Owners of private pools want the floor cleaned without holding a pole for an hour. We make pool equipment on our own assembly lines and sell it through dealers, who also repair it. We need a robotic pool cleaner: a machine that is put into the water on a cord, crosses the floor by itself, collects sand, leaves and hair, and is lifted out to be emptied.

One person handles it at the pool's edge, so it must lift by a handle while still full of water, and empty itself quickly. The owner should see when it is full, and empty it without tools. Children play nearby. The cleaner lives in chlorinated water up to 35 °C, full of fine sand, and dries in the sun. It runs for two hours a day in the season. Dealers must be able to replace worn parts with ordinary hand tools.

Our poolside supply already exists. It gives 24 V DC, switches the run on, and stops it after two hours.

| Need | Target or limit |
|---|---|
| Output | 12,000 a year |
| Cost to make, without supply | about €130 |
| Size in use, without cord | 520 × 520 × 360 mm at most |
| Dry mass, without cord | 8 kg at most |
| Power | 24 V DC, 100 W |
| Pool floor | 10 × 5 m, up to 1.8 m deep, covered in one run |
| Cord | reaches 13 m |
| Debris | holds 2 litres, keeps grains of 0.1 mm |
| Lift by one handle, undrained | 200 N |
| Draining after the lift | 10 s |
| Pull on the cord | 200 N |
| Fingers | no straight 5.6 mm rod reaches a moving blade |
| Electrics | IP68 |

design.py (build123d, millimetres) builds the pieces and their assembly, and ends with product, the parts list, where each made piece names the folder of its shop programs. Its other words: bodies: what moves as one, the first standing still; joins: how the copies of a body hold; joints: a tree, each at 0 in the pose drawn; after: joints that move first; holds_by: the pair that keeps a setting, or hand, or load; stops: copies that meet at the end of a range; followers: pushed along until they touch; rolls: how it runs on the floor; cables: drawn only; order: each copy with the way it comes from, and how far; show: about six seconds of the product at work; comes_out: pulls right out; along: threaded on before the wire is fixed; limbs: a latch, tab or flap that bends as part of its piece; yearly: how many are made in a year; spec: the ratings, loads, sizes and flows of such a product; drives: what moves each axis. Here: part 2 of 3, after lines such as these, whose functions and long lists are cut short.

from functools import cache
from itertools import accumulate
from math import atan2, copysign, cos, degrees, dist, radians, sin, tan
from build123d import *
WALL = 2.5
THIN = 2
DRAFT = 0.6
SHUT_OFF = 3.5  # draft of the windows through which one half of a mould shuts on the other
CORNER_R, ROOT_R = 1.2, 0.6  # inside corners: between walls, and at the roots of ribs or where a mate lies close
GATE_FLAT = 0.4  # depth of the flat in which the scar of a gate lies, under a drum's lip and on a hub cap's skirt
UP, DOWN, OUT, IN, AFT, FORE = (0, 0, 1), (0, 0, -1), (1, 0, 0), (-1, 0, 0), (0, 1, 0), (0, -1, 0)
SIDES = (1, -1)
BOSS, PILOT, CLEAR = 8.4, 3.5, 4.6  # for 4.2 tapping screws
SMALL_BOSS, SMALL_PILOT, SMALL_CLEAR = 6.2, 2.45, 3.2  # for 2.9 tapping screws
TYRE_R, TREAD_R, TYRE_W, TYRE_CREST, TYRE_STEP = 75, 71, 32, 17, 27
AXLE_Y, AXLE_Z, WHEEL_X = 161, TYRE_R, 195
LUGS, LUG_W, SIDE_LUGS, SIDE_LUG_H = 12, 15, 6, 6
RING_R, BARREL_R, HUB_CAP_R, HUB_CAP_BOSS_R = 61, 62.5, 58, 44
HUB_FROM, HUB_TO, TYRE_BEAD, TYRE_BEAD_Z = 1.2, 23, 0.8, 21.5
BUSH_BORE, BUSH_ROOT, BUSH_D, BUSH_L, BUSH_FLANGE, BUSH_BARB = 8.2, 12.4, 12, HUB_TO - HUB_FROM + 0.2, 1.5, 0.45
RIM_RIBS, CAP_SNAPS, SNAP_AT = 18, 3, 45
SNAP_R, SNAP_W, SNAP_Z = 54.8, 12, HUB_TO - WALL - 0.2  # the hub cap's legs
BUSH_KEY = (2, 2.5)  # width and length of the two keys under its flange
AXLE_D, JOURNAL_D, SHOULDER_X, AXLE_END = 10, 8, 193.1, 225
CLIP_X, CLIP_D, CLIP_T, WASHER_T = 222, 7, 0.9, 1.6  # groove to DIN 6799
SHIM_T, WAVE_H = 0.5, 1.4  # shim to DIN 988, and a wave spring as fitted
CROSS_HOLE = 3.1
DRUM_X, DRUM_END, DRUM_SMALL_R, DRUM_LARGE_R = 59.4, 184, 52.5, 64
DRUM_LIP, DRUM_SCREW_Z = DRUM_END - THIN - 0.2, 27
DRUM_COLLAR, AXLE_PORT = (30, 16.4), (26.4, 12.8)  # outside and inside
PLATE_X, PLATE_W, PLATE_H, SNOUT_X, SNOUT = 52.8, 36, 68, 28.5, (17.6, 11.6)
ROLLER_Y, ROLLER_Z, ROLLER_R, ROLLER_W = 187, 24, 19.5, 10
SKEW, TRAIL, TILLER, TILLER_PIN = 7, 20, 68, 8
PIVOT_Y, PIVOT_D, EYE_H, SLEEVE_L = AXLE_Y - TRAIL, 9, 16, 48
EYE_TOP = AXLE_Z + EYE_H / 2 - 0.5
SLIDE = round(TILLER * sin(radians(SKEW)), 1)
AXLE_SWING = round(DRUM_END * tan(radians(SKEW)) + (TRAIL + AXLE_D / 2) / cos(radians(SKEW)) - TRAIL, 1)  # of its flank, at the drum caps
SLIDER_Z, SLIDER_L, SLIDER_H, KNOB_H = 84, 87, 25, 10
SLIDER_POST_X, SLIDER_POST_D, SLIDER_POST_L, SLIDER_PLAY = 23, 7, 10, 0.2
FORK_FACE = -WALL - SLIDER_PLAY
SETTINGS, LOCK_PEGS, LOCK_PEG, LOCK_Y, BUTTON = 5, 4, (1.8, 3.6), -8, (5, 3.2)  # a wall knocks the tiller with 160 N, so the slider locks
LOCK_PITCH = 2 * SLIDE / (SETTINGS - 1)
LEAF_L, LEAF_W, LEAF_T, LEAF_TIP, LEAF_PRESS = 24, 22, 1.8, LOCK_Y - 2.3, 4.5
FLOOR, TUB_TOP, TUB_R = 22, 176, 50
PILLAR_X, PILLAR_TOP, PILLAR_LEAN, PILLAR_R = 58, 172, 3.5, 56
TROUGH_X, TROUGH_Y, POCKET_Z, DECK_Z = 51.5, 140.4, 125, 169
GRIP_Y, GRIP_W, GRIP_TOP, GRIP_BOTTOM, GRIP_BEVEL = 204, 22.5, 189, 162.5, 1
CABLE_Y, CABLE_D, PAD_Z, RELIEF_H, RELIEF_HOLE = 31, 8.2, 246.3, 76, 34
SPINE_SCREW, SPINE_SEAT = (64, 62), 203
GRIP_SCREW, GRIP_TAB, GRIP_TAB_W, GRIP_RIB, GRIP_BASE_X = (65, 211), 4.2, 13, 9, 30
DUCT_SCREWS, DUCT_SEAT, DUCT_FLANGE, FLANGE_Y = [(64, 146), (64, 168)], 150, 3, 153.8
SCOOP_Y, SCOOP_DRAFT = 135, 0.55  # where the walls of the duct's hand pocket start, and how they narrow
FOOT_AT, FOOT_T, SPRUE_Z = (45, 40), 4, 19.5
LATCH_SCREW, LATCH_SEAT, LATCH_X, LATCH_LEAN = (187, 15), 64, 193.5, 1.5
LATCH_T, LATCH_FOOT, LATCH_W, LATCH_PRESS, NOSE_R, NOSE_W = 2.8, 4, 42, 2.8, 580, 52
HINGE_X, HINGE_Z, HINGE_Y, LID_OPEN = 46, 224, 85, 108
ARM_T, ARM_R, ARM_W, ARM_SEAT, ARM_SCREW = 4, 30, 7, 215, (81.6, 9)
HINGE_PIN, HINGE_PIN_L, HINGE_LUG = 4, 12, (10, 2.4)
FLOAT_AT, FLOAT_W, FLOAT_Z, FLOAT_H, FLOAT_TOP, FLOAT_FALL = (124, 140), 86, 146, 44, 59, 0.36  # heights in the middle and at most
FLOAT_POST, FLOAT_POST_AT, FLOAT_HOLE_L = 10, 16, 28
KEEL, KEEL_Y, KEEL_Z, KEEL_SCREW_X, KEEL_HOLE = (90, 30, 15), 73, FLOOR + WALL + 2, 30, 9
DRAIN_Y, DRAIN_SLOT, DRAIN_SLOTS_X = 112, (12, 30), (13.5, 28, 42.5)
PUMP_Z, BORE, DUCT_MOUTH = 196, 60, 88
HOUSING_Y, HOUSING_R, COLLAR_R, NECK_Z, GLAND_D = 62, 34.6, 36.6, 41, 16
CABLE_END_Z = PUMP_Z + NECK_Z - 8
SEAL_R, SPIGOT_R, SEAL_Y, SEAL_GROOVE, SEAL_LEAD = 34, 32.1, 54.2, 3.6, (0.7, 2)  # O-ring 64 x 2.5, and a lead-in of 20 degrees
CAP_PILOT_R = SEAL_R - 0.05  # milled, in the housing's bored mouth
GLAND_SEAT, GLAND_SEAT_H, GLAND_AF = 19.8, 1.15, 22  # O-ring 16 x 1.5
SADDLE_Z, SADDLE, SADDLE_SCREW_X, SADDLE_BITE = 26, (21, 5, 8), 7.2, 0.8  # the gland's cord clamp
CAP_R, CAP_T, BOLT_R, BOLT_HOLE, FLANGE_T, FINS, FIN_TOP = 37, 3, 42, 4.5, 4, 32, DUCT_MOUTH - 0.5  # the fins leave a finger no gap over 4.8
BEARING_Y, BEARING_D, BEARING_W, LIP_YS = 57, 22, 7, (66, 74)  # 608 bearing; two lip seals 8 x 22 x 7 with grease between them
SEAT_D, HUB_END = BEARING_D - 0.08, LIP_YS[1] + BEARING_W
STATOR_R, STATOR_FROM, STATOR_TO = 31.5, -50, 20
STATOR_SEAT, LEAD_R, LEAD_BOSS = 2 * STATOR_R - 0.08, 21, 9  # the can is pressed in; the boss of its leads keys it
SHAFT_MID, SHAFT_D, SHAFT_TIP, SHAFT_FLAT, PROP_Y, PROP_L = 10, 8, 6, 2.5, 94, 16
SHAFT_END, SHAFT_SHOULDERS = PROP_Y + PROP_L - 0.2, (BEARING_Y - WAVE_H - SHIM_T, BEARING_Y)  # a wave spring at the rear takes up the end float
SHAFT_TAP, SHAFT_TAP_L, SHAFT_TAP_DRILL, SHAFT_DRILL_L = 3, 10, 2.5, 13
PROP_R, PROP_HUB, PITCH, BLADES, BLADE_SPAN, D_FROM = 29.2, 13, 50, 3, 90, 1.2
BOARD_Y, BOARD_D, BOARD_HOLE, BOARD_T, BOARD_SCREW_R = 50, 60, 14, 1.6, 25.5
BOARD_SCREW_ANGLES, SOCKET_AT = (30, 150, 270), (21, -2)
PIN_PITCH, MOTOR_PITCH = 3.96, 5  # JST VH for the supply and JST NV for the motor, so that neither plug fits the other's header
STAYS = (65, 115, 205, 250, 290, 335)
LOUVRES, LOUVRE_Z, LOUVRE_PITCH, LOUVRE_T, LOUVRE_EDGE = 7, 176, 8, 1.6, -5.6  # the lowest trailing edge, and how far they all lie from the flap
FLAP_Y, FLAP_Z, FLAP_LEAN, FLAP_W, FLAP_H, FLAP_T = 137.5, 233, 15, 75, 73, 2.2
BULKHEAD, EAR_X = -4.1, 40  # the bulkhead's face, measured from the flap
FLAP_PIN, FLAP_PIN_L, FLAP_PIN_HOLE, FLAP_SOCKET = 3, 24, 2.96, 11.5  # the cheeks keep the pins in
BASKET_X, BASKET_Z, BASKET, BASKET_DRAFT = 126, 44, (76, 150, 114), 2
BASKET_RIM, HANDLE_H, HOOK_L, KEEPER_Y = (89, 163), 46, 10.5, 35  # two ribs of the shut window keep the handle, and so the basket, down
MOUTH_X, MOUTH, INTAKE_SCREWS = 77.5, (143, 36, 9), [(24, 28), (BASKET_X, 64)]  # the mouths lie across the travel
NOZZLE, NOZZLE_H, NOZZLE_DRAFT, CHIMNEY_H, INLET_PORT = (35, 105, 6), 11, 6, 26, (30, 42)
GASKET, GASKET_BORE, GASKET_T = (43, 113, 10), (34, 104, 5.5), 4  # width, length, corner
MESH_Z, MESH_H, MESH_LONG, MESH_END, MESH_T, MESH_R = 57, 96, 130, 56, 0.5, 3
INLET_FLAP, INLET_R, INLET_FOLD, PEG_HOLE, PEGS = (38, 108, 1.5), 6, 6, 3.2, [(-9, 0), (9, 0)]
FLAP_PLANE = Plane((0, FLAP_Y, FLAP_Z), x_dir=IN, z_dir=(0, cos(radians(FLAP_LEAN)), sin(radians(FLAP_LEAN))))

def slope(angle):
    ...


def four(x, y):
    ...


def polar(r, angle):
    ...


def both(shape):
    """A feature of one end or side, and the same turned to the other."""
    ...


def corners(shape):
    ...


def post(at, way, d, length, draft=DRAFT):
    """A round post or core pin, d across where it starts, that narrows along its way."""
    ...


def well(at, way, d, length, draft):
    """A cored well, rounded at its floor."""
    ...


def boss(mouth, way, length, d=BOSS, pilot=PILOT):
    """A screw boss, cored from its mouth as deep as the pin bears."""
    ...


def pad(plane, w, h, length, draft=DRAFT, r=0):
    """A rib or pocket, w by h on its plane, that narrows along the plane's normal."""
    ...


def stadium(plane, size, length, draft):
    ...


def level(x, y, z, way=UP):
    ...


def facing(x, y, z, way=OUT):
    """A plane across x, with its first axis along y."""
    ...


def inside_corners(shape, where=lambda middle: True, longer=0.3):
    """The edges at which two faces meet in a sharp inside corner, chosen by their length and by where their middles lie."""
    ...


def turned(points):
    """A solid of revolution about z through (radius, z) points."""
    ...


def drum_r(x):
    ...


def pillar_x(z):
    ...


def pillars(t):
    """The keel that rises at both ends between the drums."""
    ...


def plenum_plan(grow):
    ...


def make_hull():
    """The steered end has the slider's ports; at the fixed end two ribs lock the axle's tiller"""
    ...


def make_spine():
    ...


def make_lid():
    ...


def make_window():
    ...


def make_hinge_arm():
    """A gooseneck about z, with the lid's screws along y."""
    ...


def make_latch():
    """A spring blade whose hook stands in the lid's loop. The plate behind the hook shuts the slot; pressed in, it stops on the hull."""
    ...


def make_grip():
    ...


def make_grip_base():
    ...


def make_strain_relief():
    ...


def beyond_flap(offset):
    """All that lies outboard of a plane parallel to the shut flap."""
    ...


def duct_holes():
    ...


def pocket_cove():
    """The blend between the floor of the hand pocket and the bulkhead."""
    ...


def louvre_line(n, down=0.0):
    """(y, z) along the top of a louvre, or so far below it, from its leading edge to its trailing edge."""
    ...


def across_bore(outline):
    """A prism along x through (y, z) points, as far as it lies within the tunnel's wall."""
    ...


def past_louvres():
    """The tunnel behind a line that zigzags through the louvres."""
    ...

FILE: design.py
@cache
def make_duct():
    """Hand pocket, valve seat, propeller tunnel with its louvres, and stays that centre it on the motor."""
    parting, back, wide = beyond_flap(BULKHEAD - WALL / 2), 152, TROUGH_X + 2.8
    with BuildPart() as inboard:
        add(post((0, DUCT_MOUTH, PUMP_Z), AFT, BORE + 2 * WALL, back - DUCT_MOUTH + 6, -DRAFT))
        for angle in STAYS:
            across = Plane((0, back + 6, PUMP_Z), x_dir=(cos(radians(angle)), 0, sin(radians(angle))), z_dir=FORE)
            add(pad(across.shift_origin(across.from_local_coords((36, 0))), 9.8, 3.6, back + 5.2 - HOUSING_Y))
        fillet(inside_corners(inboard.part, longer=30), CORNER_R)
        add(post((0, HOUSING_Y + CAP_T + 0.1, PUMP_Z), FORE, 2 * CAP_R + 0.2, 5, -2), mode=Mode.SUBTRACT)
        add(parting, mode=Mode.SUBTRACT)
    with BuildPart() as outboard:
        with BuildSketch(Plane.XZ.offset(-SCOOP_Y)) as scoop:
            with BuildLine():
                Polyline((-wide, DECK_Z + 0.2), (-wide, POCKET_Z - 3.2), (wide, POCKET_Z - 3.2), (wide, DECK_Z + 0.2), (wide - 3.6, DECK_Z + 0.2),
                         (wide - 3.6, POCKET_Z + 0.4), (3.6 - wide, POCKET_Z + 0.4), (3.6 - wide, DECK_Z + 0.2), close=True)
            make_face()
            fillet(scoop.vertices().group_by(Axis.Y)[0], 9.6)
            fillet([v for v in scoop.vertices() if abs(v.Y - POCKET_Z - 0.4) < 0.01], 6)
        extrude(amount=-92, taper=SCOOP_DRAFT)
        add(pillars(WALL + 0.2), mode=Mode.INTERSECT)
        for s in SIDES:  # ears for the flap's pins
            add(pad(level(s * EAR_X, 128, FLAP_Z - 32, AFT), 4.2, 72.4, 40) - beyond_flap(3.8))
        add(post((0, 130, PUMP_Z), AFT, BORE + 6, 30, 1) - beyond_flap(-FLAP_T / 2 - 0.02))  # raised seat
        add(parting, mode=Mode.INTERSECT)
    with BuildPart() as bore:
        add(post((0, DUCT_MOUTH, PUMP_Z), AFT, BORE + 0.6, 75))
        add(post((0, PROP_Y + PROP_L, PUMP_Z), AFT, BORE + 0.4, 55, -DRAFT) & past_louvres())
        add(post((0, DUCT_MOUTH + 2.5, PUMP_Z), FORE, BORE + 0.4, 2.5, -28))
    with BuildPart() as duct:
        with BuildSketch(Plane.XZ.offset(-120)) as bulkhead:
            with BuildLine():
                crown = ThreePointArc((TROUGH_X - 0.2, 237.2), (0, 242.1), (0.2 - TROUGH_X, 237.2))
                Polyline(crown @ 1, (0.2 - TROUGH_X, DECK_Z + 0.1), (-wide, DECK_Z + 0.1), (-wide, POCKET_Z - 3.2), (wide, POCKET_Z - 3.2),
                         (wide, DECK_Z + 0.1), (TROUGH_X - 0.2, DECK_Z + 0.1), crown @ 0)
            make_face()
            fillet(bulkhead.vertices().group_by(Axis.Y)[0], 9.6)
        extrude(amount=-50)
        add(beyond_flap(BULKHEAD - WALL) - beyond_flap(BULKHEAD), mode=Mode.INTERSECT)
        add([inboard.part, outboard.part])
        fillet(inside_corners(duct.part, lambda at: abs(at.X) < TROUGH_X and at.Z > POCKET_Z, 10), ROOT_R)
        add(pocket_cove())
        # Mounting flanges
        add([pad(level(s * (wide + 7), FLANGE_Y, DUCT_SEAT + DUCT_FLANGE / 2, way), 18, DUCT_FLANGE, length) for s in SIDES for way, length in ((AFT, 20), (FORE, 14))])
        add([bore.part, *duct_holes(), post((-EAR_X - 4, FLAP_Y, FLAP_Z), OUT, FLAP_PIN_HOLE, 2 * EAR_X + 8, 0)], mode=Mode.SUBTRACT)
        # The louvres lift the jet over the grip, which presses the robot down, and leave a finger no gap over 5.5
        add([across_bore(louvre_line(n) + louvre_line(n, LOUVRE_T)[::-1]) for n in range(LOUVRES)])
    return duct.part


def flap_holes():
    return [post((s * FLAP_W / 2, 0, 0), (-s, 0, 0), FLAP_PIN + 0.25, FLAP_SOCKET, 0) for s in SIDES]


def make_outlet_flap():
    """Hangs along -y from its pins on the x axis."""
    with BuildPart() as flap:
        with BuildSketch() as plate:
            with BuildLine():
                top = ThreePointArc((-FLAP_W / 2, 1.5), (0, 3.4), (FLAP_W / 2, 1.5))
                Polyline(top @ 1, (FLAP_W / 2, -FLAP_H), (-FLAP_W / 2, -FLAP_H), top @ 0)
            make_face()
            fillet(plate.vertices().group_by(Axis.Y)[0], 10)
        extrude(amount=FLAP_T / 2, both=True)
        add([post((s * FLAP_W / 2, 0, 0), (-s, 0, 0), 5.8, FLAP_SOCKET + 1.5, 0) for s in SIDES])
        add(flap_holes(), mode=Mode.SUBTRACT)
    return flap.part


# ---------------------------------------------------------------- pump

def housing_bores(stock=0.0):
    """The room for the board, and the room for the stator. Between them stands a wall, with a tube that keeps the leads off the shaft."""
    wall, tube_end, seat = STATOR_TO + WALL, BOARD_Y - BOARD_T - 1, STATOR_SEAT / 2 - stock
    mouth = [(SPIGOT_R + 0.3, SEAL_Y), (SEAL_R - stock, SEAL_Y), (SEAL_R - stock, HOUSING_Y - SEAL_LEAD[1] * (1 + stock / SEAL_LEAD[0])), (SEAL_R + SEAL_LEAD[0], HOUSING_Y), (0, HOUSING_Y)]
    rear = turned([(0, tube_end), (7.2, tube_end), (7.5, wall), (31.9, wall), *mouth])
    front = turned([(0, tube_end), (5.6, tube_end), (5.9, STATOR_TO), (seat - (0.65 if stock else 0), STATOR_TO), (seat, STATOR_FROM + 1.5 + 2 * stock), (SPIGOT_R + 0.1, STATOR_FROM),
                    *[(r, -y) for r, y in mouth]])
    return rear.rotate(Axis.X, -90), front.rotate(Axis.X, -90) + post((0, STATOR_TO, -LEAD_R), AFT, LEAD_BOSS + 0.3, WALL)


def bolt_places():
    return [polar(BOLT_R, angle) for angle in range(45, 360, 90)]


def bolt_holes(end):
    return [post((x, end * HOUSING_Y, z), (0, -end, 0), BOLT_HOLE, FLANGE_T + 0.5) for x, z in bolt_places()]


def make_motor_housing(port=GLAND_D, stock=0.0):
    with BuildPart() as housing:
        collar = [(0, HOUSING_Y), (COLLAR_R, HOUSING_Y), (COLLAR_R, SEAL_Y - 1), (HOUSING_R, SEAL_Y - 4)]
        add(turned([*collar, (HOUSING_R - 0.4, STATOR_TO), *[(r, -y) for r, y in collar[::-1]]]).rotate(Axis.X, -90))
        add(post((0, CABLE_Y, NECK_Z), DOWN, 25, 15, -1))
        with BuildPart(mode=Mode.PRIVATE) as flange:
            with BuildSketch(Plane.XZ.offset(-HOUSING_Y)):
                RectangleRounded(72, 71, 6)
            extrude(amount=FLANGE_T + 1)
            add(pad(level(0, HOUSING_Y + 1.7, 0), 71.2, 2 * FLANGE_T + 4, 36) + pad(level(0, HOUSING_Y + 1.7, 0, DOWN), 71.2, 2 * FLANGE_T + 4, 36), mode=Mode.INTERSECT)
        add(both(flange.part))
        for x, y in four(*FOOT_AT):
            with BuildSketch():
                with Locations((x * 0.92, y)):
                    RectangleRounded(21, 17, 3)
                with Locations((x, y)):
                    Circle(CLEAR / 2, mode=Mode.SUBTRACT)
            extrude(amount=FOOT_T / 2, both=True)
        with BuildPart(mode=Mode.PRIVATE) as gusset:
            for way in (UP, DOWN):
                add([pad(level(39, FOOT_AT[1] + s * 7, 0, way), 20, 2.2, 16) for s in SIDES])
            add(turned([(0, -16), (30, -16), (49, -1), (49, 1), (30, 16), (0, 16)]).translate((0, FOOT_AT[1], 0)), mode=Mode.INTERSECT)
        add(corners(gusset.part))
        add([*housing_bores(stock), *bolt_holes(1), *bolt_holes(-1)], mode=Mode.SUBTRACT)
        add(post((0, CABLE_Y, NECK_Z), DOWN, GLAND_SEAT, GLAND_SEAT_H), mode=Mode.SUBTRACT)
        add(post((0, CABLE_Y, NECK_Z), DOWN, port, 13, 0), mode=Mode.SUBTRACT)  # M16 x 1.5 for the gland
    return housing.part


def make_end_cap(stock=0.0):
    """About z, which runs outward from the middle of the motor. A pilot behind the O-ring's seat centres it in the housing."""
    face, back, seat, tip, ring = HOUSING_Y, HOUSING_Y + CAP_T, SEAT_D / 2 - stock, 0.2 - STATOR_FROM, SEAL_Y + SEAL_GROOVE
    with BuildPart() as cap:
        add(turned([(8.5, BEARING_Y + BEARING_W), (seat, BEARING_Y + BEARING_W), (seat, BEARING_Y + 0.5 + stock), (SEAT_D / 2 + 0.5, BEARING_Y), (13.8, BEARING_Y), (14, face), (30, face),
                    (30.15, tip), (SPIGOT_R - 0.6, tip), (SPIGOT_R - 0.05, tip + 1.4), (SPIGOT_R, ring), (CAP_PILOT_R - 0.3, ring), (CAP_PILOT_R + stock, ring + 0.3 + stock), (CAP_PILOT_R + 1.2 * stock, face),
                    (CAP_R, face), (CAP_R, back), (14, back), (13.7, HUB_END), (SEAT_D / 2 + 0.5, HUB_END), (seat, HUB_END - 0.5 - stock), (seat - stock * 0.6, LIP_YS[0]), (8.5, LIP_YS[0])]))
        fillet(inside_corners(cap.part, lambda at: BEARING_D / 2 < Vector(at.X, at.Y).length < SPIGOT_R - 1), CORNER_R)
        fillet(inside_corners(cap.part, lambda at: at.Z < face - 1), ROOT_R)  # behind the O-ring
        with BuildSketch(Plane.XY.offset(face)):
            with PolarLocations(BOLT_R - 3, 4, 45):
                SlotCenterToCenter(6, 11)
            with Locations(*bolt_places()):
                Circle(BOLT_HOLE / 2, mode=Mode.SUBTRACT)
        extrude(amount=CAP_T)
        for angle in BOARD_SCREW_ANGLES:  # in the rear cap they carry the board
            add(boss((*polar(BOARD_SCREW_R, angle), BOARD_Y), UP, face - BOARD_Y, 6.4, SMALL_PILOT))
            add(pad(on_radius(BOARD_SCREW_R + 3.7, angle, face, DOWN), 3, 2.4, face - tip - 1))
        with PolarLocations(0, 4, 45):
            add(pad(level(24, 0, back), 22, 1.6, 3))
        with PolarLocations(0, FINS):
            add(pad(level(26.5, 0, back), 9, 1.8, FIN_TOP - back))
    return cap.part


def shaft_half(shoulder):
    end, drill = SHAFT_END, SHAFT_TAP_DRILL / 2
    return [(SHAFT_MID / 2, shoulder - 0.5), (SHAFT_MID / 2 - 0.3, shoulder), (SHAFT_D / 2, shoulder), (SHAFT_D / 2, PROP_Y - 1), (SHAFT_D / 2 - 0.4, PROP_Y),
            (SHAFT_TIP / 2, PROP_Y), (SHAFT_TIP / 2, end - 0.4), (SHAFT_TIP / 2 - 0.4, end), (SHAFT_TAP / 2 + 0.2, end), (SHAFT_TAP / 2, end - 0.2),
            (SHAFT_TAP / 2, end - SHAFT_TAP_L), (drill, end - SHAFT_TAP_L), (drill, end - SHAFT_DRILL_L), (0, end - SHAFT_DRILL_L - 0.75)]


def make_pump_shaft():
    rear, front = (shaft_half(shoulder) for shoulder in SHAFT_SHOULDERS)
    with BuildPart() as shaft:
        add(turned(rear + [(r, -z) for r, z in front[::-1]]))
        with Locations(*[(0, SHAFT_FLAT + 1, s * (PROP_Y + PROP_L / 2 + 1)) for s in SIDES]):
            Box(10, 2, PROP_L, mode=Mode.SUBTRACT)
    return shaft.part


def blade_z(angle):
    return PROP_L / 2 + PITCH * (angle - BLADE_SPAN / 2) / 360


def blade_section(angle, r0, r1, z0, z1):
    return Wire.make_polygon([(*polar(r, angle), z) for r, z in ((r0, z0), (r1, z0), (r1, z1), (r0, z1))])


def make_propeller():
    rows = [(0.84, 1), (0.97, 1.9), (1, 2.3), (1, 2.4), (1, 2.3), (0.97, 1.9), (0.84, 1)]  # share of the radius, thickness
    angles = [BLADE_SPAN * k / (len(rows) - 1) for k in range(len(rows))]
    blade = Solid.make_loft([blade_section(a, PROP_HUB / 2 - 1, PROP_R * share, blade_z(a) - t / 2, blade_z(a) + t / 2) for a, (share, t) in zip(angles, rows)])
    with BuildPart() as propeller:
        add([post((0, 0, PROP_L / 2), way, PROP_HUB, PROP_L / 2) for way in (UP, DOWN)])
        with PolarLocations(0, BLADES):
            add(blade)
        with BuildSketch(Plane.XY.offset(D_FROM)):
            Circle(SHAFT_TIP / 2 + 0.05)
            with Locations((0, SHAFT_FLAT + 1.05)):
                Rectangle(10, 2, mode=Mode.SUBTRACT)
        extrude(amount=PROP_L, mode=Mode.SUBTRACT)
        Cylinder(SHAFT_TIP / 2 + 0.05, 2 * D_FROM, mode=Mode.SUBTRACT)
    return propeller.part


def make_control_board():
    with BuildPart() as board:
        with BuildSketch():
            Circle(BOARD_D / 2)
            Circle(BOARD_HOLE / 2, mode=Mode.SUBTRACT)
            with Locations(*[polar(BOARD_SCREW_R, angle) for angle in BOARD_SCREW_ANGLES]):
                Circle(SMALL_CLEAR / 2, mode=Mode.SUBTRACT)
            for s, pitch in zip(SIDES, (MOTOR_PITCH, PIN_PITCH)):
                with Locations((s * SOCKET_AT[0], SOCKET_AT[1])), GridLocations(pitch, 1, 2, 1):
                    Circle(0.85, mode=Mode.SUBTRACT)
        extrude(amount=BOARD_T)
    return board.part


# ---------------------------------------------------------------- drums, axles, steering

def drum_port():
    return stadium(facing(DRUM_X - 3, 0, 0), AXLE_PORT, 3 + THIN, -1)


def make_drum():
    """About x, with the axle at the origin."""
    lip = DRUM_LIP
    with BuildPart() as drum:
        add(turned([(0, DRUM_X), (DRUM_SMALL_R, DRUM_X), (drum_r(lip), lip), (drum_r(lip) - THIN, lip), (drum_r(DRUM_X + THIN) - THIN, DRUM_X + THIN), (0, DRUM_X + THIN)]).rotate(Axis.Y, 90))
        fillet([edge for edge in drum.edges().filter_by(GeomType.CIRCLE) if edge.radius < DRUM_SMALL_R + 1], THIN / 2)
        add(stadium(facing(DRUM_X, 0, 0, IN), DRUM_COLLAR, 2.9, 1))  # centres and clocks it in the pillar
        for s in SIDES:  # pads, rings that lead the cap's posts in, screw holes and drains
            z = s * DRUM_SCREW_Z
            add(post((pillar_x(AXLE_Z + z) + 0.03, 0, z), OUT, 11, 2, 0))
            add(post((DRUM_X + THIN, 0, z), OUT, 19.4, 3, 2) - post((DRUM_X + THIN, 0, z), OUT, 14.6, 3, -20))
            add([post((PILLAR_X - 1, 0, z), OUT, CLEAR, 6, 0), post((PILLAR_X - 1, 0, s * 45), OUT, 8, 6, 0)], mode=Mode.SUBTRACT)
        add(drum_port(), mode=Mode.SUBTRACT)
        split(bisect_by=level(0, 0, GATE_FLAT - drum_r(lip)))
        fillet(inside_corners(drum.part, longer=50) + inside_corners(drum.part, lambda at: abs(at.Z) < DRUM_COLLAR[1] / 2 + 1), ROOT_R)
    return drum.part


def drum_wells():
    return [well((DRUM_END, 0, s * DRUM_SCREW_Z), IN, 17, DRUM_END - DRUM_X - THIN - WALL, 1.5) for s in SIDES]


def axle_slot():
    """Its ends stop the steered axle. The axle runs clear of its long sides, since the hull hangs on the pivot."""
    return stadium(facing(DRUM_END + 0.1, 0, 0, IN), (2 * AXLE_SWING, AXLE_D + 3), 8.2, DRAFT)


def make_drum_cap():
    """Closes a drum."""
    under_face = DRUM_END - THIN
    fit = drum_r(under_face - 6) - THIN - 0.15
    with BuildPart() as cap:
        add(turned([(0, DRUM_END), (DRUM_LARGE_R - 0.8, DRUM_END), (drum_r(under_face), DRUM_END - 0.8), (drum_r(under_face), under_face), (fit + 0.4, under_face),
                    (fit, under_face - 5), (fit - 1.3, under_face - 5), (fit - 1.5, under_face), (0, under_face)]).rotate(Axis.Y, 90))
        add(stadium(facing(under_face, 0, 0, IN), (2 * AXLE_SWING + 5.6, AXLE_D + 7.6), 6, 1))
        for s in SIDES:
            add(post((under_face, 0, s * DRUM_SCREW_Z), IN, 20.5, under_face - DRUM_X - THIN, 1.5))
        fillet(inside_corners(cap.part, lambda at: Vector(at.Y, at.Z).length < fit), THIN / 2)
        fillet(inside_corners(cap.part), ROOT_R)
        for s in SIDES:
            add(pad(facing(under_face, 0, s * 13, IN), 1.6, 11, 6))
            add([post((DRUM_X, 0, s * DRUM_SCREW_Z), OUT, CLEAR, 8, 0), post((under_face - 1, 0, s * 54), OUT, 7, 4, 0)], mode=Mode.SUBTRACT)
        add([*drum_wells(), axle_slot()], mode=Mode.SUBTRACT)
    return cap.part


def axle_plate():
    """Lies against the inside of a pillar, takes a drum's screws and shuts the port round the axle."""
    wall = Plane((pillar_x(AXLE_Z) - WALL - 0.03, 0, 0), z_dir=(1, 0, -slope(DRAFT)))
    with BuildPart() as plate:
        add(pad(facing(PLATE_X, 0, 0), PLATE_W, PLATE_H, 5, 1, 8))
        for s in SIDES:
            add(post((PLATE_X - 12, 0, s * DRUM_SCREW_Z), OUT, BOSS, 12, -DRAFT))
        add(plate_pilots(), mode=Mode.SUBTRACT)
        split(bisect_by=wall, keep=Keep.BOTTOM)
    return plate.part


def plate_pilots():
    return [post((PILLAR_X - 1, 0, s * DRUM_SCREW_Z), IN, PILOT, 17) for s in SIDES]


def snout(t):
    """It narrows toward the pivot, where the axle swings least, and so leaves the pump little to suck past."""
    with BuildPart() as funnel:
        for x, (w, h) in ((SNOUT_X, SNOUT), (PILLAR_X - 1 - 2 * t, (AXLE_PORT[0] - 0.6 * t, AXLE_PORT[1]))):
            with BuildSketch(Plane.YZ.offset(x)):
                SlotOverall(w + 2 * t, h + 2 * t)
        loft(ruled=True)
    return funnel.part


def seat_bore():
    r = AXLE_D / 2 + 0.2
    return turned([(0, PLATE_X), (r + 0.8, PLATE_X), (r, PLATE_X + 0.8), (r, PLATE_X + 2), (r + 2.2, PILLAR_X - 1), (0, PILLAR_X - 1)]).rotate(Axis.Y, 90)


def make_axle_guide():
    with BuildPart() as guide:
        add([axle_plate(), snout(1.8)])
        add(snout(0), mode=Mode.SUBTRACT)
    return guide.part


def make_axle_seat():
    with BuildPart() as seat:
        add(axle_plate())
        add(seat_bore(), mode=Mode.SUBTRACT)
    return seat.part


def make_axle():
    half = [(AXLE_D / 2, SHOULDER_X - 0.3), (AXLE_D / 2 - 0.3, SHOULDER_X), (JOURNAL_D / 2, SHOULDER_X), (JOURNAL_D / 2, CLIP_X - 0.05), (CLIP_D / 2, CLIP_X - 0.05),
            (CLIP_D / 2, CLIP_X + CLIP_T), (JOURNAL_D / 2, CLIP_X + CLIP_T), (JOURNAL_D / 2, AXLE_END - 0.6), (JOURNAL_D / 2 - 0.6, AXLE_END), (0, AXLE_END)]
    with BuildPart() as axle:
        add(turned(half + [(r, -z) for r, z in half[::-1]]))
        Cylinder(CROSS_HOLE / 2, 2 * AXLE_D, rotation=(0, 90, 0), mode=Mode.SUBTRACT)
    return axle.part


def sleeve_bores():
    return [post((0, TRAIL, 0), (s, 0, 0), AXLE_D + 0.1, SLEEVE_L / 2, 0) + post((s * SLEEVE_L / 2, TRAIL, 0), (-s, 0, 0), AXLE_D + 2.1, 1.2, 45) for s in SIDES]


def make_axle_carrier():
    """Pivot eye at the origin, the axle's sleeve behind it and the tiller beyond."""
    with BuildPart() as carrier:
        with BuildSketch():
            Polygon((-7, -2), (7, -2), (22, TRAIL - 4), (22, TRAIL + 4), (3.5, TILLER), (-3.5, TILLER), (-22, TRAIL + 4), (-22, TRAIL - 4), align=None)
        extrude(amount=1.5, both=True)
        with Locations((0, TRAIL, 0)):
            Cylinder(AXLE_D / 2 + 2.7, SLEEVE_L, rotation=(0, 90, 0))
        for way, pin, screw in ((UP, 13, 9), (DOWN, 10, 14)):
            add([post((0, 0, 0), way, PIVOT_D + 6, EYE_TOP - AXLE_Z), post((0, TILLER, 0), way, TILLER_PIN, pin), post((0, TRAIL, 0), way, 7.4, screw)])
            add(pad(level(0, (TRAIL + TILLER) / 2 - 3, 0, way), 2.2, TILLER - TRAIL - 8, 3.8))
            add(pad(level(0, TRAIL / 2, 0, way), 2.2, 10, 6))
            add([post((0, 0, 0), way, PIVOT_D + 0.3, EYE_H, -DRAFT), post((0, TILLER, 0), way, 3, pin, -DRAFT)], mode=Mode.SUBTRACT)
        add(sleeve_bores(), mode=Mode.SUBTRACT)
        add([post((0, TRAIL, 0), UP, SMALL_CLEAR, 10, 0), post((0, TRAIL, 0), DOWN, SMALL_PILOT - 0.25, 15, -DRAFT)], mode=Mode.SUBTRACT)
    return carrier.part


def knob_hollow():
    """With the hole for the lock's button"""
    return pad(level(0, 0, 0), 8.6, SLIDER_H - 6.4, KNOB_H - WALL, 10, 2.6) + pad(level(0, -0.9, KNOB_H - 3), BUTTON[0] + 0.4, BUTTON[1] + 2.4, 3, DRAFT, 1)


def make_slider():
    """z points out of the pillar's face."""
    with BuildPart() as slider:
        add(pad(level(0, 0, SLIDER_PLAY), SLIDER_L, SLIDER_H, 2.7, 2, 3))
        with BuildPart(mode=Mode.PRIVATE) as knob:
            add(pad(level(0, 0, 2), 13, SLIDER_H - 2, KNOB_H - 2, 10, 4))
            fillet(knob.faces().sort_by(Axis.Z)[-1].edges(), 1.5)
        add(knob.part)
        add(knob_hollow(), mode=Mode.SUBTRACT)
        for s in SIDES:
            add([pad(level(s * x, 0, 2.5), 2, SLIDER_H - 6, 1.2, 10) for x in (14, 22, 30)])  # finger ribs
            add(post((s * SLIDER_POST_X, 0, SLIDER_PLAY), DOWN, SLIDER_POST_D, SLIDER_POST_L + SLIDER_PLAY) - post((s * SLIDER_POST_X, 0, -SLIDER_POST_L), UP, SMALL_PILOT, 12))
    return slider.part


def fork_sockets():
    return [post((s * SLIDER_POST_X, 0, FORK_FACE), DOWN, SLIDER_POST_D + 0.15, SLIDER_POST_L + FORK_FACE) for s in SIDES]


def make_stop_fork():
    """Rides inside the pillar with the slider."""
    face = FORK_FACE
    with BuildPart() as fork:
        with BuildSketch(Plane.XY.offset(face)):
            with Locations((0, LEAF_L / 2)):
                RectangleRounded(62, LEAF_L + 18, 3)
            with Locations((0, LEAF_L)):
                Rectangle(LEAF_W + 2.2, 2 * LEAF_L, align=(Align.CENTER, Align.MAX), mode=Mode.SUBTRACT)
        extrude(amount=-WALL)
        with BuildSketch(Plane.XY.offset(face)):
            with Locations((0, LEAF_L)):
                Rectangle(LEAF_W, LEAF_L - LEAF_TIP, align=(Align.CENTER, Align.MAX))
        extrude(amount=-LEAF_T)
        with Locations((0, LOCK_Y)), GridLocations(LOCK_PITCH, 1, LOCK_PEGS, 1):
            add(pad(level(0, 0, face), *LOCK_PEG, 2))
        add(pad(level(0, 0, face), *BUTTON, KNOB_H + 2.6 - face, DRAFT, 1))
        for s in SIDES:
            add(pad(level(s * (TILLER_PIN / 2 + SLIDE + 2), 0, face - 1, DOWN), 4, 13, 14))
            add(pad(level(s * (SLIDER_POST_X - 6), 0, face - 1, DOWN), 4, 3, SLIDER_POST_L + WALL + face - 1))  # backs the prong against the boss
            add(post((s * SLIDER_POST_X, 0, face - 1), DOWN, 11.6, SLIDER_POST_L + WALL + face - 1))
            add(post((s * SLIDER_POST_X, 0, face), DOWN, SMALL_CLEAR, 15, 0), mode=Mode.SUBTRACT)
        add(fork_sockets(), mode=Mode.SUBTRACT)
    return fork.part


# ---------------------------------------------------------------- wheels: z runs outward from the tyre's inner face

def snap_places():
    return [SNAP_AT + 360 * k / CAP_SNAPS for k in range(CAP_SNAPS)]


def on_radius(r, angle, z, way=UP):
    return Plane((*polar(r, angle), z), x_dir=(*polar(1, angle), 0), z_dir=way)


def snap_windows():
    """The hub cap's legs reach through them and catch behind the web."""
    return [pad(on_radius(SNAP_R - 1.2, angle, HUB_TO, DOWN), 3.6, SNAP_W + 1.4, WALL + 1, -DRAFT) for angle in snap_places()]


def tyre_bead(r):
    """(radius, z) over the ring that keeps the tyre on."""
    return [(r + more, TYRE_BEAD_Z + z) for more, z in ((0, -1.1), (TYRE_BEAD, -0.3), (TYRE_BEAD, 0.3), (0, 1.1))]


def bush_keys(z, play=0.0):
    """They make the bush turn with the rim."""
    return [pad(level(0, s * 6.8, z), BUSH_KEY[0] + play, 2.2 + 8 * play, BUSH_KEY[1] + play, 1) for s in SIDES]


def make_rim():
    web = HUB_TO - WALL
    with BuildPart() as rim:
        add(turned([(8.3, HUB_FROM), (8.55, web), (BARREL_R - 2.5, web), (BARREL_R - 2.25, 1.5), (BARREL_R - 0.25, 1.5), *tyre_bead(BARREL_R),
                    (BARREL_R - 0.1, TYRE_STEP), (RING_R, TYRE_STEP), (RING_R - 0.1, TYRE_W - 0.5), (HUB_CAP_R + 0.35, TYRE_W - 0.5), (HUB_CAP_R + 0.2, HUB_TO),
                    (BUSH_D / 2, HUB_TO), (BUSH_ROOT / 2, HUB_FROM + 0.6), (BUSH_ROOT / 2 + 0.5, HUB_FROM)]))
        ribs = [(SNAP_AT + 360 * (k + 0.5) / RIM_RIBS, 47 if k % 3 else 7.5) for k in range(RIM_RIBS)]
        add([pad(on_radius((inner + BARREL_R - 1.2) / 2, angle, web + 0.5, DOWN), BARREL_R - 1.2 - inner, 1.6, web - 2) for angle, inner in ribs])
        add([*snap_windows(), *bush_keys(HUB_FROM, 0.2)], mode=Mode.SUBTRACT)
    return rim.part


def make_tyre():
    with BuildPart() as tyre:
        add(turned([(BARREL_R + 0.3, 0), (TREAD_R - 1.5, 0), (TREAD_R - 0.3, 1.5), (TREAD_R + 0.5, TYRE_CREST), (TREAD_R, TYRE_W - 3), (TREAD_R - 3, TYRE_W), (RING_R - 0.05, TYRE_W),
                    (RING_R - 0.05, TYRE_STEP), (BARREL_R - 0.8, TYRE_STEP), *tyre_bead(BARREL_R - 0.7)[::-1], (BARREL_R - 0.5, 1)]))
        with BuildPart(mode=Mode.PRIVATE) as lug:
            add(turned([(TREAD_R - 4, 15), (TREAD_R + 1, 15), (TYRE_R, TYRE_CREST), (TYRE_R, TYRE_W - 5), (TREAD_R - 1, TYRE_W), (TREAD_R - 4, TYRE_W)]))
            add(pad(facing(TREAD_R - 6, 0, 26), LUG_W + 2.5, 24, 12, 8, 4), mode=Mode.INTERSECT)
        with PolarLocations(0, LUGS):
            add(lug.part)
        add([pad(on_radius(65.6, 15 + 360 * k / SIDE_LUGS, TYRE_W - 3), 8.4, 17, SIDE_LUG_H + 3, 5, 1.5) for k in range(SIDE_LUGS)])
    return tyre.part


def leg_width(angle):
    """A leg widens toward its root, and its notch with it."""
    return pad(on_radius(SNAP_R, angle, SNAP_Z), 14, SNAP_W, TYRE_W + 1 - SNAP_Z, -SHUT_OFF)


def cap_notches():
    """A screwdriver reaches the legs through them."""
    return [leg_width(angle) & pad(on_radius(SNAP_R + 6, angle, SNAP_Z), 12, 2 * SNAP_W, TYRE_W + 1 - SNAP_Z, -DRAFT) for angle in snap_places()]


def make_hub_cap():
    face = TYRE_W - 0.5
    with BuildPart() as cap:
        with BuildSketch(Plane.XZ):
            with BuildLine():
                crown = RadiusArc((0, face + 4), (HUB_CAP_BOSS_R - 3, face + 3), 840)
                lining = RadiusArc((0, face + 2), (HUB_CAP_BOSS_R - 3.8, face + 1), 840)
                Polyline(crown @ 1, (HUB_CAP_BOSS_R, face + 0.8), (HUB_CAP_R - 1, face), (HUB_CAP_R - 0.15, face - 0.8), (HUB_CAP_R, HUB_TO), (HUB_CAP_R - 1.8, HUB_TO),
                         (HUB_CAP_R - 2, face - 2), (HUB_CAP_BOSS_R - 0.8, face - 1.2), lining @ 1)
                Line(lining @ 0, crown @ 0)
            make_face()
        revolve(axis=Axis.Z)
        fillet(inside_corners(cap.part), THIN / 2)
        split(bisect_by=Plane((HUB_CAP_R - GATE_FLAT, 0, HUB_TO), z_dir=(1, 0, slope(1))), keep=Keep.BOTTOM)
        for angle in snap_places():  # legs and barbs
            add([leg_width(angle) & pad(on_radius(SNAP_R - 0.7, angle, face - 1, DOWN), 1.8, 2 * SNAP_W, face - 1 - SNAP_Z),
                 pad(on_radius(SNAP_R - 0.05, angle, SNAP_Z, DOWN), 2.7, SNAP_W - 0.4, 3, 20)])
        add(cap_notches(), mode=Mode.SUBTRACT)
        fillet(inside_corners(cap.part, lambda at: at.Z > TYRE_STEP, SNAP_W), ROOT_R)
    return cap.part


def make_bush(stock=0.0, taper=0.0):
    """Its barb springs out beyond the hub."""
    bore, r = BUSH_BORE / 2 - stock, BUSH_D / 2
    with BuildPart() as bush:
        add(turned([(bore - taper, -BUSH_FLANGE + 0.4), (BUSH_BORE / 2 + 0.4, -BUSH_FLANGE), (8, -BUSH_FLANGE), (8, 0), (BUSH_ROOT / 2, 0), (r, BUSH_L),
                    (r + BUSH_BARB, BUSH_L), (r + BUSH_BARB, BUSH_L + 0.3), (r - 0.1, BUSH_L + 1.4), (bore, BUSH_L + 1.4)]))
        add(bush_keys(0))
    return bush.part


def make_roller():
    w = ROLLER_W / 2
    with BuildPart() as roller:
        add(turned([(2.15, -w - 0.4), (4.3, -w - 0.4), (4.5, -1.5), (ROLLER_R - 3.2, -1.5), (ROLLER_R - 3, -w), (ROLLER_R - 1.6, -w), (ROLLER_R - 0.4, 1.6 - w), (ROLLER_R, -1), (ROLLER_R, 1),
                    (ROLLER_R - 0.4, w - 1.6), (ROLLER_R - 1.6, w), (ROLLER_R - 3, w), (ROLLER_R - 3.2, 1.5), (4.5, 1.5), (4.3, w + 0.4), (2.15, w + 0.4)]))
    return roller.part


# ---------------------------------------------------------------- filters and trim

def basket_body(t, z):
    w, l, h = BASKET
    grow = 2 * z * slope(BASKET_DRAFT) - 2 * t
    return pad(level(0, 0, z), w + grow, l + grow, h - z + 3 * t, -BASKET_DRAFT, 8 + grow / 2)


def basket_wall(angle):
    """The inner face of a basket's wall, at the middle of its mesh; the normal points out."""
    half = (BASKET[0] if angle % 180 == 0 else BASKET[1]) / 2 - THIN + MESH_Z * slope(BASKET_DRAFT)
    return Plane((*polar(half, angle), MESH_Z), x_dir=(*polar(1, angle + 90), 0), z_dir=(*polar(1, angle), -slope(BASKET_DRAFT)))


def basket_windows(angle):
    columns, width = (3, 37) if angle % 180 == 0 else (1, 46)
    height = MESH_H / 2 - 7
    window = pad(level(0, 0, MESH_T / 2), width, height, 3.2, -4, 3)
    return [Location(basket_wall(angle)) * place * window for place in GridLocations(width + 4.5, height + 4, columns, 2).local_locations]


def basket_meshes():
    """The four panels lie on the mould's core, and the frame is moulded over their borders."""
    return [Location(basket_wall(angle)) * mesh_panel(MESH_END if angle % 180 else MESH_LONG) for angle in range(0, 360, 90)]


def chimney_bore():
    under_barbs = [pad(level(x - copysign(2.3, x), y, CHIMNEY_H - 3), 2, 3, 3.1 + INLET_FLAP[2], 1) for x, y in PEGS]
    ports = [pad(level(0, s * (INLET_FOLD + 1 + INLET_PORT[1] / 2), CHIMNEY_H - 3), *INLET_PORT, 4, 0, 4) for s in SIDES]
    return pad(level(0, 0, -1), NOZZLE[0] + 0.8, NOZZLE[1] + 0.8, CHIMNEY_H - THIN + 1, 1, NOZZLE[2] + 0.4) + [*ports, *under_barbs]

def make_basket():
    h = BASKET[2]
    with BuildPart() as basket:
        add(basket_body(0, 0))
        add(pad(level(0, 0, h, DOWN), *BASKET_RIM, WALL, 1, 14))
        add([pad(level(at, 0, h, DOWN), 1.7, BASKET_RIM[1], HOOK_L, 1) for at in (-4.5, 0, 4.5)])  # the lid's hooks catch under these ribs
        add(basket_body(THIN, THIN), mode=Mode.SUBTRACT)
        add(pad(level(0, 0, 1), NOZZLE[0] + 4.8, NOZZLE[1] + 4.8, CHIMNEY_H - 1, 1, NOZZLE[2] + 2.4))
        for x, y in PEGS:  # barbed pegs for the inlet flap
            add([post((x, y, CHIMNEY_H), UP, PEG_HOLE + 0.2, 3.6), pad(level(x - copysign(1.2, x), y, CHIMNEY_H + INLET_FLAP[2] + 0.1), 2.4, 2.4, 1.8, 18)])
        add([chimney_bore(), *basket_meshes()], mode=Mode.SUBTRACT)
        add([window for angle in range(0, 360, 90) for window in basket_windows(angle)], mode=Mode.SUBTRACT)
    return basket.part


def basket_handle(t):
    """In the middle, so that lid and basket fit either way round."""
    return pad(level(0, 0, -t), 26 - 2 * t, 112 - 2 * t, HANDLE_H, 5, 11 - t)


def hook_windows():
    """The steel that forms the hooks' barbs comes through the lid."""
    y, z, high = BASKET_RIM[1] / 2 - 0.6, -HOOK_L - 0.2, HOOK_L + THIN + 1
    return both(pad(level(0, y + 1, z), 14, 4, high, -SHUT_OFF) & pad(level(0, y - 1, z), 20, 4, high, -1))


def make_basket_lid():
    w, l, h = BASKET
    grow, hook = 2 * h * slope(BASKET_DRAFT), BASKET_RIM[1] / 2 + 0.3
    with BuildPart() as lid:
        add([pad(level(0, 0, 0), *BASKET_RIM, THIN, 1, 14), pad(level(0, 0, 0), 30, 2 * hook + 4, THIN, 1)])
        add(pad(level(0, 0, 0, DOWN), w + grow - 2 * THIN - 0.6, l + grow - 2 * THIN - 0.6, 7, BASKET_DRAFT, 8 - THIN + grow / 2))
        add(pad(level(0, 0, 0, DOWN), w + grow - 4 * THIN - 0.6, l + grow - 4 * THIN - 0.6, 7, -1, 8), mode=Mode.SUBTRACT)
        add(both(pad(level(0, hook + 1, 0, DOWN), 30, 2, HOOK_L + 8)))
        add(both(pad(level(0, hook + 0.1, -HOOK_L - 0.2, DOWN), 13, 3.4, 4, 20)))
        add(hook_windows(), mode=Mode.SUBTRACT)
        add(basket_handle(0))
        add(basket_handle(THIN), mode=Mode.SUBTRACT)
    return lid.part


def mesh_panel(width):
    with BuildPart() as panel:
        with BuildSketch():
            RectangleRounded(width, MESH_H, MESH_R)
        extrude(amount=MESH_T)
    return panel.part


def make_side_filter_mesh():
    return mesh_panel(MESH_LONG)


def make_end_filter_mesh():
    return mesh_panel(MESH_END)


def make_inlet_flap():
    with BuildPart() as flap:
        with BuildSketch():
            RectangleRounded(*INLET_FLAP[:2], INLET_R)
            with Locations(*PEGS):
                Circle(PEG_HOLE / 2, mode=Mode.SUBTRACT)
        extrude(amount=INLET_FLAP[2])
    return flap.part


def make_basket_gasket():
    with BuildPart() as gasket:
        with BuildSketch():
            RectangleRounded(*GASKET)
            RectangleRounded(*GASKET_BORE, mode=Mode.SUBTRACT)
        extrude(amount=GASKET_T)
    return gasket.part


def make_intake():
    """Covers a channel of the floor, but for the mouth in its skirt; z = 0 lies on the underside of the hull."""
    long, wide, deep = MOUTH
    screws = [(x, s * y) for x, y in INTAKE_SCREWS for s in SIDES]
    with BuildPart() as intake:
        with BuildSketch():
            add(plenum_plan(4.5))
            with Locations(*screws):
                Circle(6.5)
                Circle(CLEAR / 2, mode=Mode.SUBTRACT)
        extrude(amount=-WALL)
        add(pad(level(MOUTH_X, 0, -WALL, DOWN), long, wide, deep - WALL, 2, 12))
        add(pad(level(MOUTH_X, 0, -deep), long - 3.4, wide - 3.4, deep, 10, 10.3), mode=Mode.SUBTRACT)
    return intake.part


def make_float():
    """Fills a corner under a lid; its top falls along the diagonal, as the roof does."""
    with BuildPart() as block:
        add(pad(level(0, 0, 0), FLOAT_W, FLOAT_W, FLOAT_TOP, 1.5, 20))
        split(bisect_by=Plane((0, 0, FLOAT_H), z_dir=(*polar(FLOAT_FALL, 45), 1)), keep=Keep.BOTTOM)
        add([post((k * FLOAT_POST_AT, k * FLOAT_POST_AT, 0), UP, FLOAT_POST + 0.2, FLOAT_HOLE_L, 1) for k in SIDES], mode=Mode.SUBTRACT)
    return block.part


def make_keel_weight():
    """With the floats under the roof, it brings the robot down on its wheels."""
    with BuildPart() as weight:
        with BuildSketch():
            Rectangle(*KEEL[:2])
            with GridLocations(2 * KEEL_SCREW_X, 1, 2, 1):
                Circle(KEEL_HOLE / 2, mode=Mode.SUBTRACT)
        extrude(amount=KEEL[2])
    return weight.part


# ---------------------------------------------------------------- bought parts

def pan_screw(d, length, head, high, point):
    with BuildPart() as screw:
        add(turned([(0, -length), (0.1 * d if point > 1 else 0.38 * d, -length), (d / 2, point - length), (d / 2, 0), (head / 2, 0), (head / 2, 0.55 * high), (0.33 * head, high), (0, high)]))
        with Locations((0, 0, high)):
            Box(0.5 * head, 0.12 * head, high, mode=Mode.SUBTRACT)
            Box(0.12 * head, 0.5 * head, high, mode=Mode.SUBTRACT)
    return screw.part


def tapping(d, length):
    return pan_screw(d, length, round(1.9 * d, 1), 0.83 * d, 0.8 * d)


def washer(bore, d, t):
    return turned([(bore / 2, 0), (d / 2, 0), (d / 2, t), (bore / 2, t)])


def dowel(d, length):
    return turned([(0, 0), (0.4 * d, 0), (d / 2, 0.1 * d), (d / 2, length - 0.1 * d), (0.4 * d, length), (0, length)])


def make_e_clip():
    with BuildPart() as clip:
        with BuildSketch():
            Circle(7)
            Circle(CLIP_D / 2, mode=Mode.SUBTRACT)
            Polygon((0, 2.9), (0, -2.9), (2.5, -2.9), (8, -3.6), (8, 3.6), (2.5, 2.9), align=None, mode=Mode.SUBTRACT)
        extrude(amount=CLIP_T)
    return clip.part


def make_lock_nut():
    with BuildPart() as nut:
        with BuildSketch():
            RegularPolygon(3.5, 6, major_radius=False)
        extrude(amount=3.2)
        Cylinder(3.4, 5, align=(Align.CENTER, Align.CENTER, Align.MIN))
        Cylinder(2, 12, mode=Mode.SUBTRACT)
    return nut.part


def clamp_jaw(bite):
    """Half of the gland's cord clamp, on the +y side of the cord."""
    w, t, h = SADDLE
    with BuildPart() as jaw:
        with BuildSketch(Plane.XY.offset(SADDLE_Z)):
            with Locations((0, 1 + t / 2)):
                RectangleRounded(w, t, 1.5)
            with Locations((0, -bite)):
                Circle(4, mode=Mode.SUBTRACT)
        extrude(amount=h / 2, both=True)
        add([post((s * SADDLE_SCREW_X, 0, SADDLE_Z), AFT, 3, t + 2, 0) for s in SIDES], mode=Mode.SUBTRACT)
    return jaw.part


def make_gland():
    """Body and cap nut, which carries the clamp's fixed jaw."""
    nut_top = SADDLE_Z - SADDLE[2] / 2
    with BuildPart() as gland:
        add(turned([(4, -8), (8, -8), (8, 0), (7.6, 0), (7.6, 6), (10.6, 6), (10.6, nut_top - 1), (9.6, nut_top), (4, nut_top)]))
        with BuildSketch():
            RegularPolygon(GLAND_AF / 2, 6, major_radius=False)
            Circle(4, mode=Mode.SUBTRACT)
        extrude(amount=4)
        add(clamp_jaw(0).rotate(Axis.Z, 180))
    return gland.part


def make_gland_saddle():
    with BuildPart() as saddle:
        add(clamp_jaw(SADDLE_BITE))
        add([post((s * SADDLE_SCREW_X, 0, SADDLE_Z), AFT, 3.2, 8, 0) for s in SIDES], mode=Mode.SUBTRACT)
    return saddle.part


def make_floating_cable():
    """Its end, from inside the gland to the top of the strain relief."""
    return post((0, 0, 0), UP, CABLE_D, PAD_Z + RELIEF_H - CABLE_END_Z, 0)


def o_ring(bore, cord):
    with BuildPart() as seal:
        Torus((bore + cord) / 2, cord / 2)
    return seal.part


def make_lip_seal():
    return turned([(4, 0), (11.1, 0), (11.1, 7), (9.5, 7), (9.5, 1.5), (5.4, 1.5), (6.2, 6), (4.6, 6), (3.9, 4.5), (4.2, 1)])


def make_stator():
    """Steel can, ferrite magnets and brush carrier."""
    with BuildPart() as stator:
        add(turned([(29, STATOR_FROM), (STATOR_R, STATOR_FROM), (STATOR_R, STATOR_TO), (29, STATOR_TO), (29, 17), (10.2, 17), (10.2, 11), (29, 11), (29, 5), (21.6, 5), (21.6, -43), (29, -43)]))
        add(post((0, -LEAD_R, 17), UP, LEAD_BOSS, STATOR_TO + WALL - 17, 0))
    return stator.part


def make_armature():
    """Laminations, windings and commutator."""
    bore = (SHAFT_MID - 0.03) / 2
    return turned([(bore, -49), (15, -49), (18, -42), (21, -42), (21, 4), (18, 4), (15, 9.5), (10, 9.5), (10, 19), (bore, 19)])


def make_socket(pitch):
    with BuildPart() as socket:
        Box(2 * pitch, 8.5, 3.2, align=(Align.CENTER, Align.CENTER, Align.MIN))
        with Locations((0, -3.65, 0)):
            Box(pitch + 2, 1.2, 9.4, align=(Align.CENTER, Align.CENTER, Align.MIN))
        with Locations((0, 0, -3.7)), GridLocations(pitch, 1, 2, 1):
            Box(1.14, 1.14, 14.6, align=(Align.CENTER, Align.CENTER, Align.MIN))
    return socket.part


def make_plug(pitch):
    with BuildPart() as plug:
        with Locations((0, 0.3, 3.2)):
            Box(2 * pitch, 6.6, 13.3, align=(Align.CENTER, Align.CENTER, Align.MIN))
        with GridLocations(pitch, 1, 2, 1):
            Box(1.1, 1.1, 11, align=(Align.CENTER, Align.CENTER, Align.MIN), mode=Mode.SUBTRACT)
    return plug.part


# ---------------------------------------------------------------- places

TURNS = [Rot(0, 0, 0), Rot(0, 0, 180)]  # the +x side or +y end first
CORNERS = [Pos(0, end * AXLE_Y, AXLE_Z) * turn for end in SIDES for turn in TURNS]  # steered right, steered left, fixed right, fixed left
WHEELS = [corner * Pos(WHEEL_X, 0, 0) * Rot(0, 90, 0) for corner in CORNERS]
PUMP = Pos(0, 0, PUMP_Z)
PUMP_ENDS = [turn * Location(Plane((0, 0, PUMP_Z), x_dir=IN, z_dir=AFT)) for turn in TURNS]
BOARD = PUMP_ENDS[0] * Pos(0, 0, BOARD_Y) * Rot(0, 180, 0)
MOTOR_SOCKET, SUPPLY_SOCKET = (BOARD * Pos(s * SOCKET_AT[0], SOCKET_AT[1], BOARD_T) for s in SIDES)
BASKETS = [turn * Pos(BASKET_X, 0, BASKET_Z) for turn in TURNS]
ARMS = [turn * Pos(HINGE_X, s * HINGE_Y, HINGE_Z) * Rot(90, 0, 0) for turn in TURNS for s in SIDES]
CAP_BOLTS = [end * Pos(x, y, HOUSING_Y) for end in PUMP_ENDS for x, y in bolt_places()]
DRAINS = [turn * Pos(0, DRAIN_Y, FLOOR - INLET_FLAP[2]) * Rot(0, 0, 90) for turn in TURNS]
KEEL_SCREWS = [Pos(x, y, KEEL_Z + KEEL[2]) for x, y in four(KEEL_SCREW_X, KEEL_Y)]
FLIP = Rot(180, 0, 0)

if __name__ == "__main__":
    lid, window, arm, latch, grip, grip_base = make_lid(), make_window(), make_hinge_arm(), make_latch(), make_grip(), make_grip_base()
    duct, flap, cap, propeller = make_duct(), make_outlet_flap(), make_end_cap(), make_propeller()
    drum, drum_cap, guide, seat, axle, carrier = make_drum(), make_drum_cap(), make_axle_guide(), make_axle_seat(), make_axle(), make_axle_carrier()
    rim, tyre, hub_cap, bush, roller, clip = make_rim(), make_tyre(), make_hub_cap(), make_bush(), make_roller(), make_e_clip()
    basket, basket_lid, side_mesh, end_mesh = make_basket(), make_basket_lid(), make_side_filter_mesh(), make_end_filter_mesh()
    rubber_flap, intake, gasket, foam, keel_weight = make_inlet_flap(), make_intake(), make_basket_gasket(), make_float(), make_keel_weight()
    screw_13, screw_16, screw_22 = (tapping(4.2, length) for length in (13, 16, 22))
    small_9, small_13, small_22 = (tapping(2.9, length) for length in (9.5, 13, 22))
    prop_screw, saddle_screw = (pan_screw(3, length, 5.6, 2.4, 0.4) for length in (8, 12))
    small_washer, wheel_washer, shim, wave_spring = washer(3.2, 9, 0.8), washer(8.4, 16, WASHER_T), washer(8.05, 14, SHIM_T), washer(9, 12, WAVE_H)
    large_washer, cap_washer, nut, cap_screw = washer(4.3, 12, 1), washer(4.3, 9, 0.8), make_lock_nut(), pan_screw(4, 16, 8, 3.1, 0.5)
    inner_ring, outer_ring = washer(SHAFT_D, 12.5, BEARING_W), washer(12.6, BEARING_D, BEARING_W)
    cap_ring, lip_seal = o_ring(64, 2.5), make_lip_seal()
    flap_pin, lid_pin, roller_pin = dowel(FLAP_PIN, FLAP_PIN_L), dowel(HINGE_PIN, HINGE_PIN_L), dowel(4, 20)
    assembly = Compound(children=[
        Pos() * make_hull(),  # Hull-1
        Pos() * make_spine(),  # Spine-1
        Pos(0, CABLE_Y, PAD_Z) * Rot(0, 0, 45) * make_strain_relief(),  # Strain relief-1
        *[turn * lid for turn in TURNS],  # Lid
        *[turn * window for turn in TURNS],  # Window
        *[place * arm for place in ARMS],  # Hinge arm
        *[place * Pos(ARM_SCREW[0] - HINGE_X, ARM_SEAT - HINGE_Z - 2.92, s * ARM_SCREW[1]) * Rot(90, 0, 0) * small_9 for place in ARMS for s in SIDES],  # Arm screw
        *[turn * Pos(s * HINGE_X, HINGE_Y - HINGE_PIN_L / 2, HINGE_Z) * Rot(-90, 0, 0) * lid_pin for turn in TURNS for s in SIDES],  # Lid pin
        *[turn * latch for turn in TURNS],  # Latch
        *[turn * Pos(LATCH_SCREW[0], s * LATCH_SCREW[1], LATCH_SEAT + LATCH_FOOT) * screw_16 for turn in TURNS for s in SIDES],  # Latch screw
        *[Pos(x, y, SPINE_SEAT - WALL) * FLIP * screw_16 for x, y in four(*SPINE_SCREW)],  # Spine screw
        *[turn * grip for turn in TURNS],  # Grip
        *[turn * grip_base for turn in TURNS],  # Grip base
        *[turn * Pos(s * GRIP_BASE_X, GRIP_Y + GRIP_W / 2, DECK_Z - WALL) * FLIP * small_13 for turn in TURNS for s in SIDES],  # Grip base screw
        *[Pos(x, y, DECK_Z + GRIP_TAB) * screw_16 for x, y in four(*GRIP_SCREW)],  # Grip screw
        *[turn * duct for turn in TURNS],  # Duct
        *[Pos(x, y, DUCT_SEAT + DUCT_FLANGE - 0.06) * screw_16 for at in DUCT_SCREWS for x, y in four(*at)],  # Duct screw
        *[turn * Location(FLAP_PLANE) * flap for turn in TURNS],  # Outlet flap
        *[turn * Pos(s * (FLAP_W / 2 - FLAP_SOCKET + 0.6), FLAP_Y, FLAP_Z) * Rot(0, 90 * s, 0) * flap_pin for turn in TURNS for s in SIDES],  # Flap pin
        PUMP * make_motor_housing(),  # Motor housing-1
        *[Pos(x, y, PUMP_Z + FOOT_T / 2) * screw_16 for x, y in four(*FOOT_AT)],  # Pump screw
        Pos(0, CABLE_Y, PUMP_Z + NECK_Z) * make_gland(),  # Cable gland-1
        Pos(0, CABLE_Y, PUMP_Z + NECK_Z) * make_gland_saddle(),  # Gland saddle-1
        *[Pos(s * SADDLE_SCREW_X, CABLE_Y + 1 + SADDLE[1], PUMP_Z + NECK_Z + SADDLE_Z) * Rot(-90, 0, 0) * saddle_screw for s in SIDES],  # Saddle screw
        Pos(0, CABLE_Y, PUMP_Z + NECK_Z - GLAND_SEAT_H / 2) * o_ring(GLAND_D, 1.5),  # Gland O-ring-1
        Pos(0, CABLE_Y, CABLE_END_Z) * make_floating_cable(),  # Floating cable-1
        *[end * cap for end in PUMP_ENDS],  # End cap
        *[end * Pos(0, 0, SEAL_Y + SEAL_GROOVE / 2) * cap_ring for end in PUMP_ENDS],  # O-ring
        *[end * Pos(0, 0, BEARING_Y) * outer_ring for end in PUMP_ENDS],  # Bearing outer ring
        *[end * Pos(0, 0, BEARING_Y) * inner_ring for end in PUMP_ENDS],  # Bearing inner ring
        *[end * Pos(0, 0, y) * lip_seal for end in PUMP_ENDS for y in LIP_YS],  # Lip seal
        PUMP_ENDS[0] * Pos(0, 0, SHAFT_SHOULDERS[0]) * shim,  # Shaft shim-1
        PUMP_ENDS[0] * Pos(0, 0, BEARING_Y - WAVE_H) * wave_spring,  # Shaft spring-1
        *[bolt * Pos(0, 0, CAP_T + 0.8) * cap_screw for bolt in CAP_BOLTS],  # Cap screw
        *[bolt * Pos(0, 0, CAP_T) * cap_washer for bolt in CAP_BOLTS],  # Cap washer
        *[bolt * Pos(0, 0, -FLANGE_T - 0.01) * FLIP * cap_washer for bolt in CAP_BOLTS],  # Flange washer
        *[bolt * Pos(0, 0, -FLANGE_T - 0.81) * FLIP * nut for bolt in CAP_BOLTS],  # Cap nut
        PUMP_ENDS[0] * make_stator(),  # Motor stator-1
        PUMP_ENDS[0] * make_armature(),  # Motor armature-1
        PUMP_ENDS[0] * make_pump_shaft(),  # Pump shaft-1
        *[end * Pos(0, 0, PROP_Y) * propeller for end in PUMP_ENDS],  # Propeller
        *[end * Pos(0, 0, PROP_Y + PROP_L) * small_washer for end in PUMP_ENDS],  # Propeller washer
        *[end * Pos(0, 0, PROP_Y + PROP_L + 0.8) * prop_screw for end in PUMP_ENDS],  # Propeller screw
        BOARD * make_control_board(),  # Control board-1
        *[BOARD * Pos(*polar(BOARD_SCREW_R, angle), BOARD_T) * small_9 for angle in BOARD_SCREW_ANGLES],  # Board screw
        SUPPLY_SOCKET * make_socket(PIN_PITCH),  # Board socket-1
        SUPPLY_SOCKET * make_plug(PIN_PITCH),  # Lead plug-1
        MOTOR_SOCKET * make_socket(MOTOR_PITCH),  # Motor socket-1
        MOTOR_SOCKET * make_plug(MOTOR_PITCH),  # Motor plug-1
        *[corner * drum for corner in CORNERS],  # Drum
        *[corner * drum_cap for corner in CORNERS],  # Drum cap
        *[corner * guide for corner in CORNERS[:2]],  # Axle guide
        *[corner * seat for corner in CORNERS[2:]],  # Axle seat
        *[corner * Pos(DRUM_X + THIN + WALL, 0, s * DRUM_SCREW_Z) * Rot(0, 90, 0) * screw_22 for corner in CORNERS for s in SIDES],  # Drum screw
        *[turn * Pos(0, AXLE_Y, AXLE_Z) * Rot(0, 90, 0) * axle for turn in TURNS],  # Axle
        *[turn * Pos(0, PIVOT_Y, AXLE_Z) * carrier for turn in TURNS],  # Axle carrier
        *[turn * Pos(0, AXLE_Y, AXLE_Z + 9) * small_22 for turn in TURNS],  # Axle screw
        *[turn * Pos(0, PIVOT_Y, EYE_TOP) * large_washer for turn in TURNS],  # Pivot washer
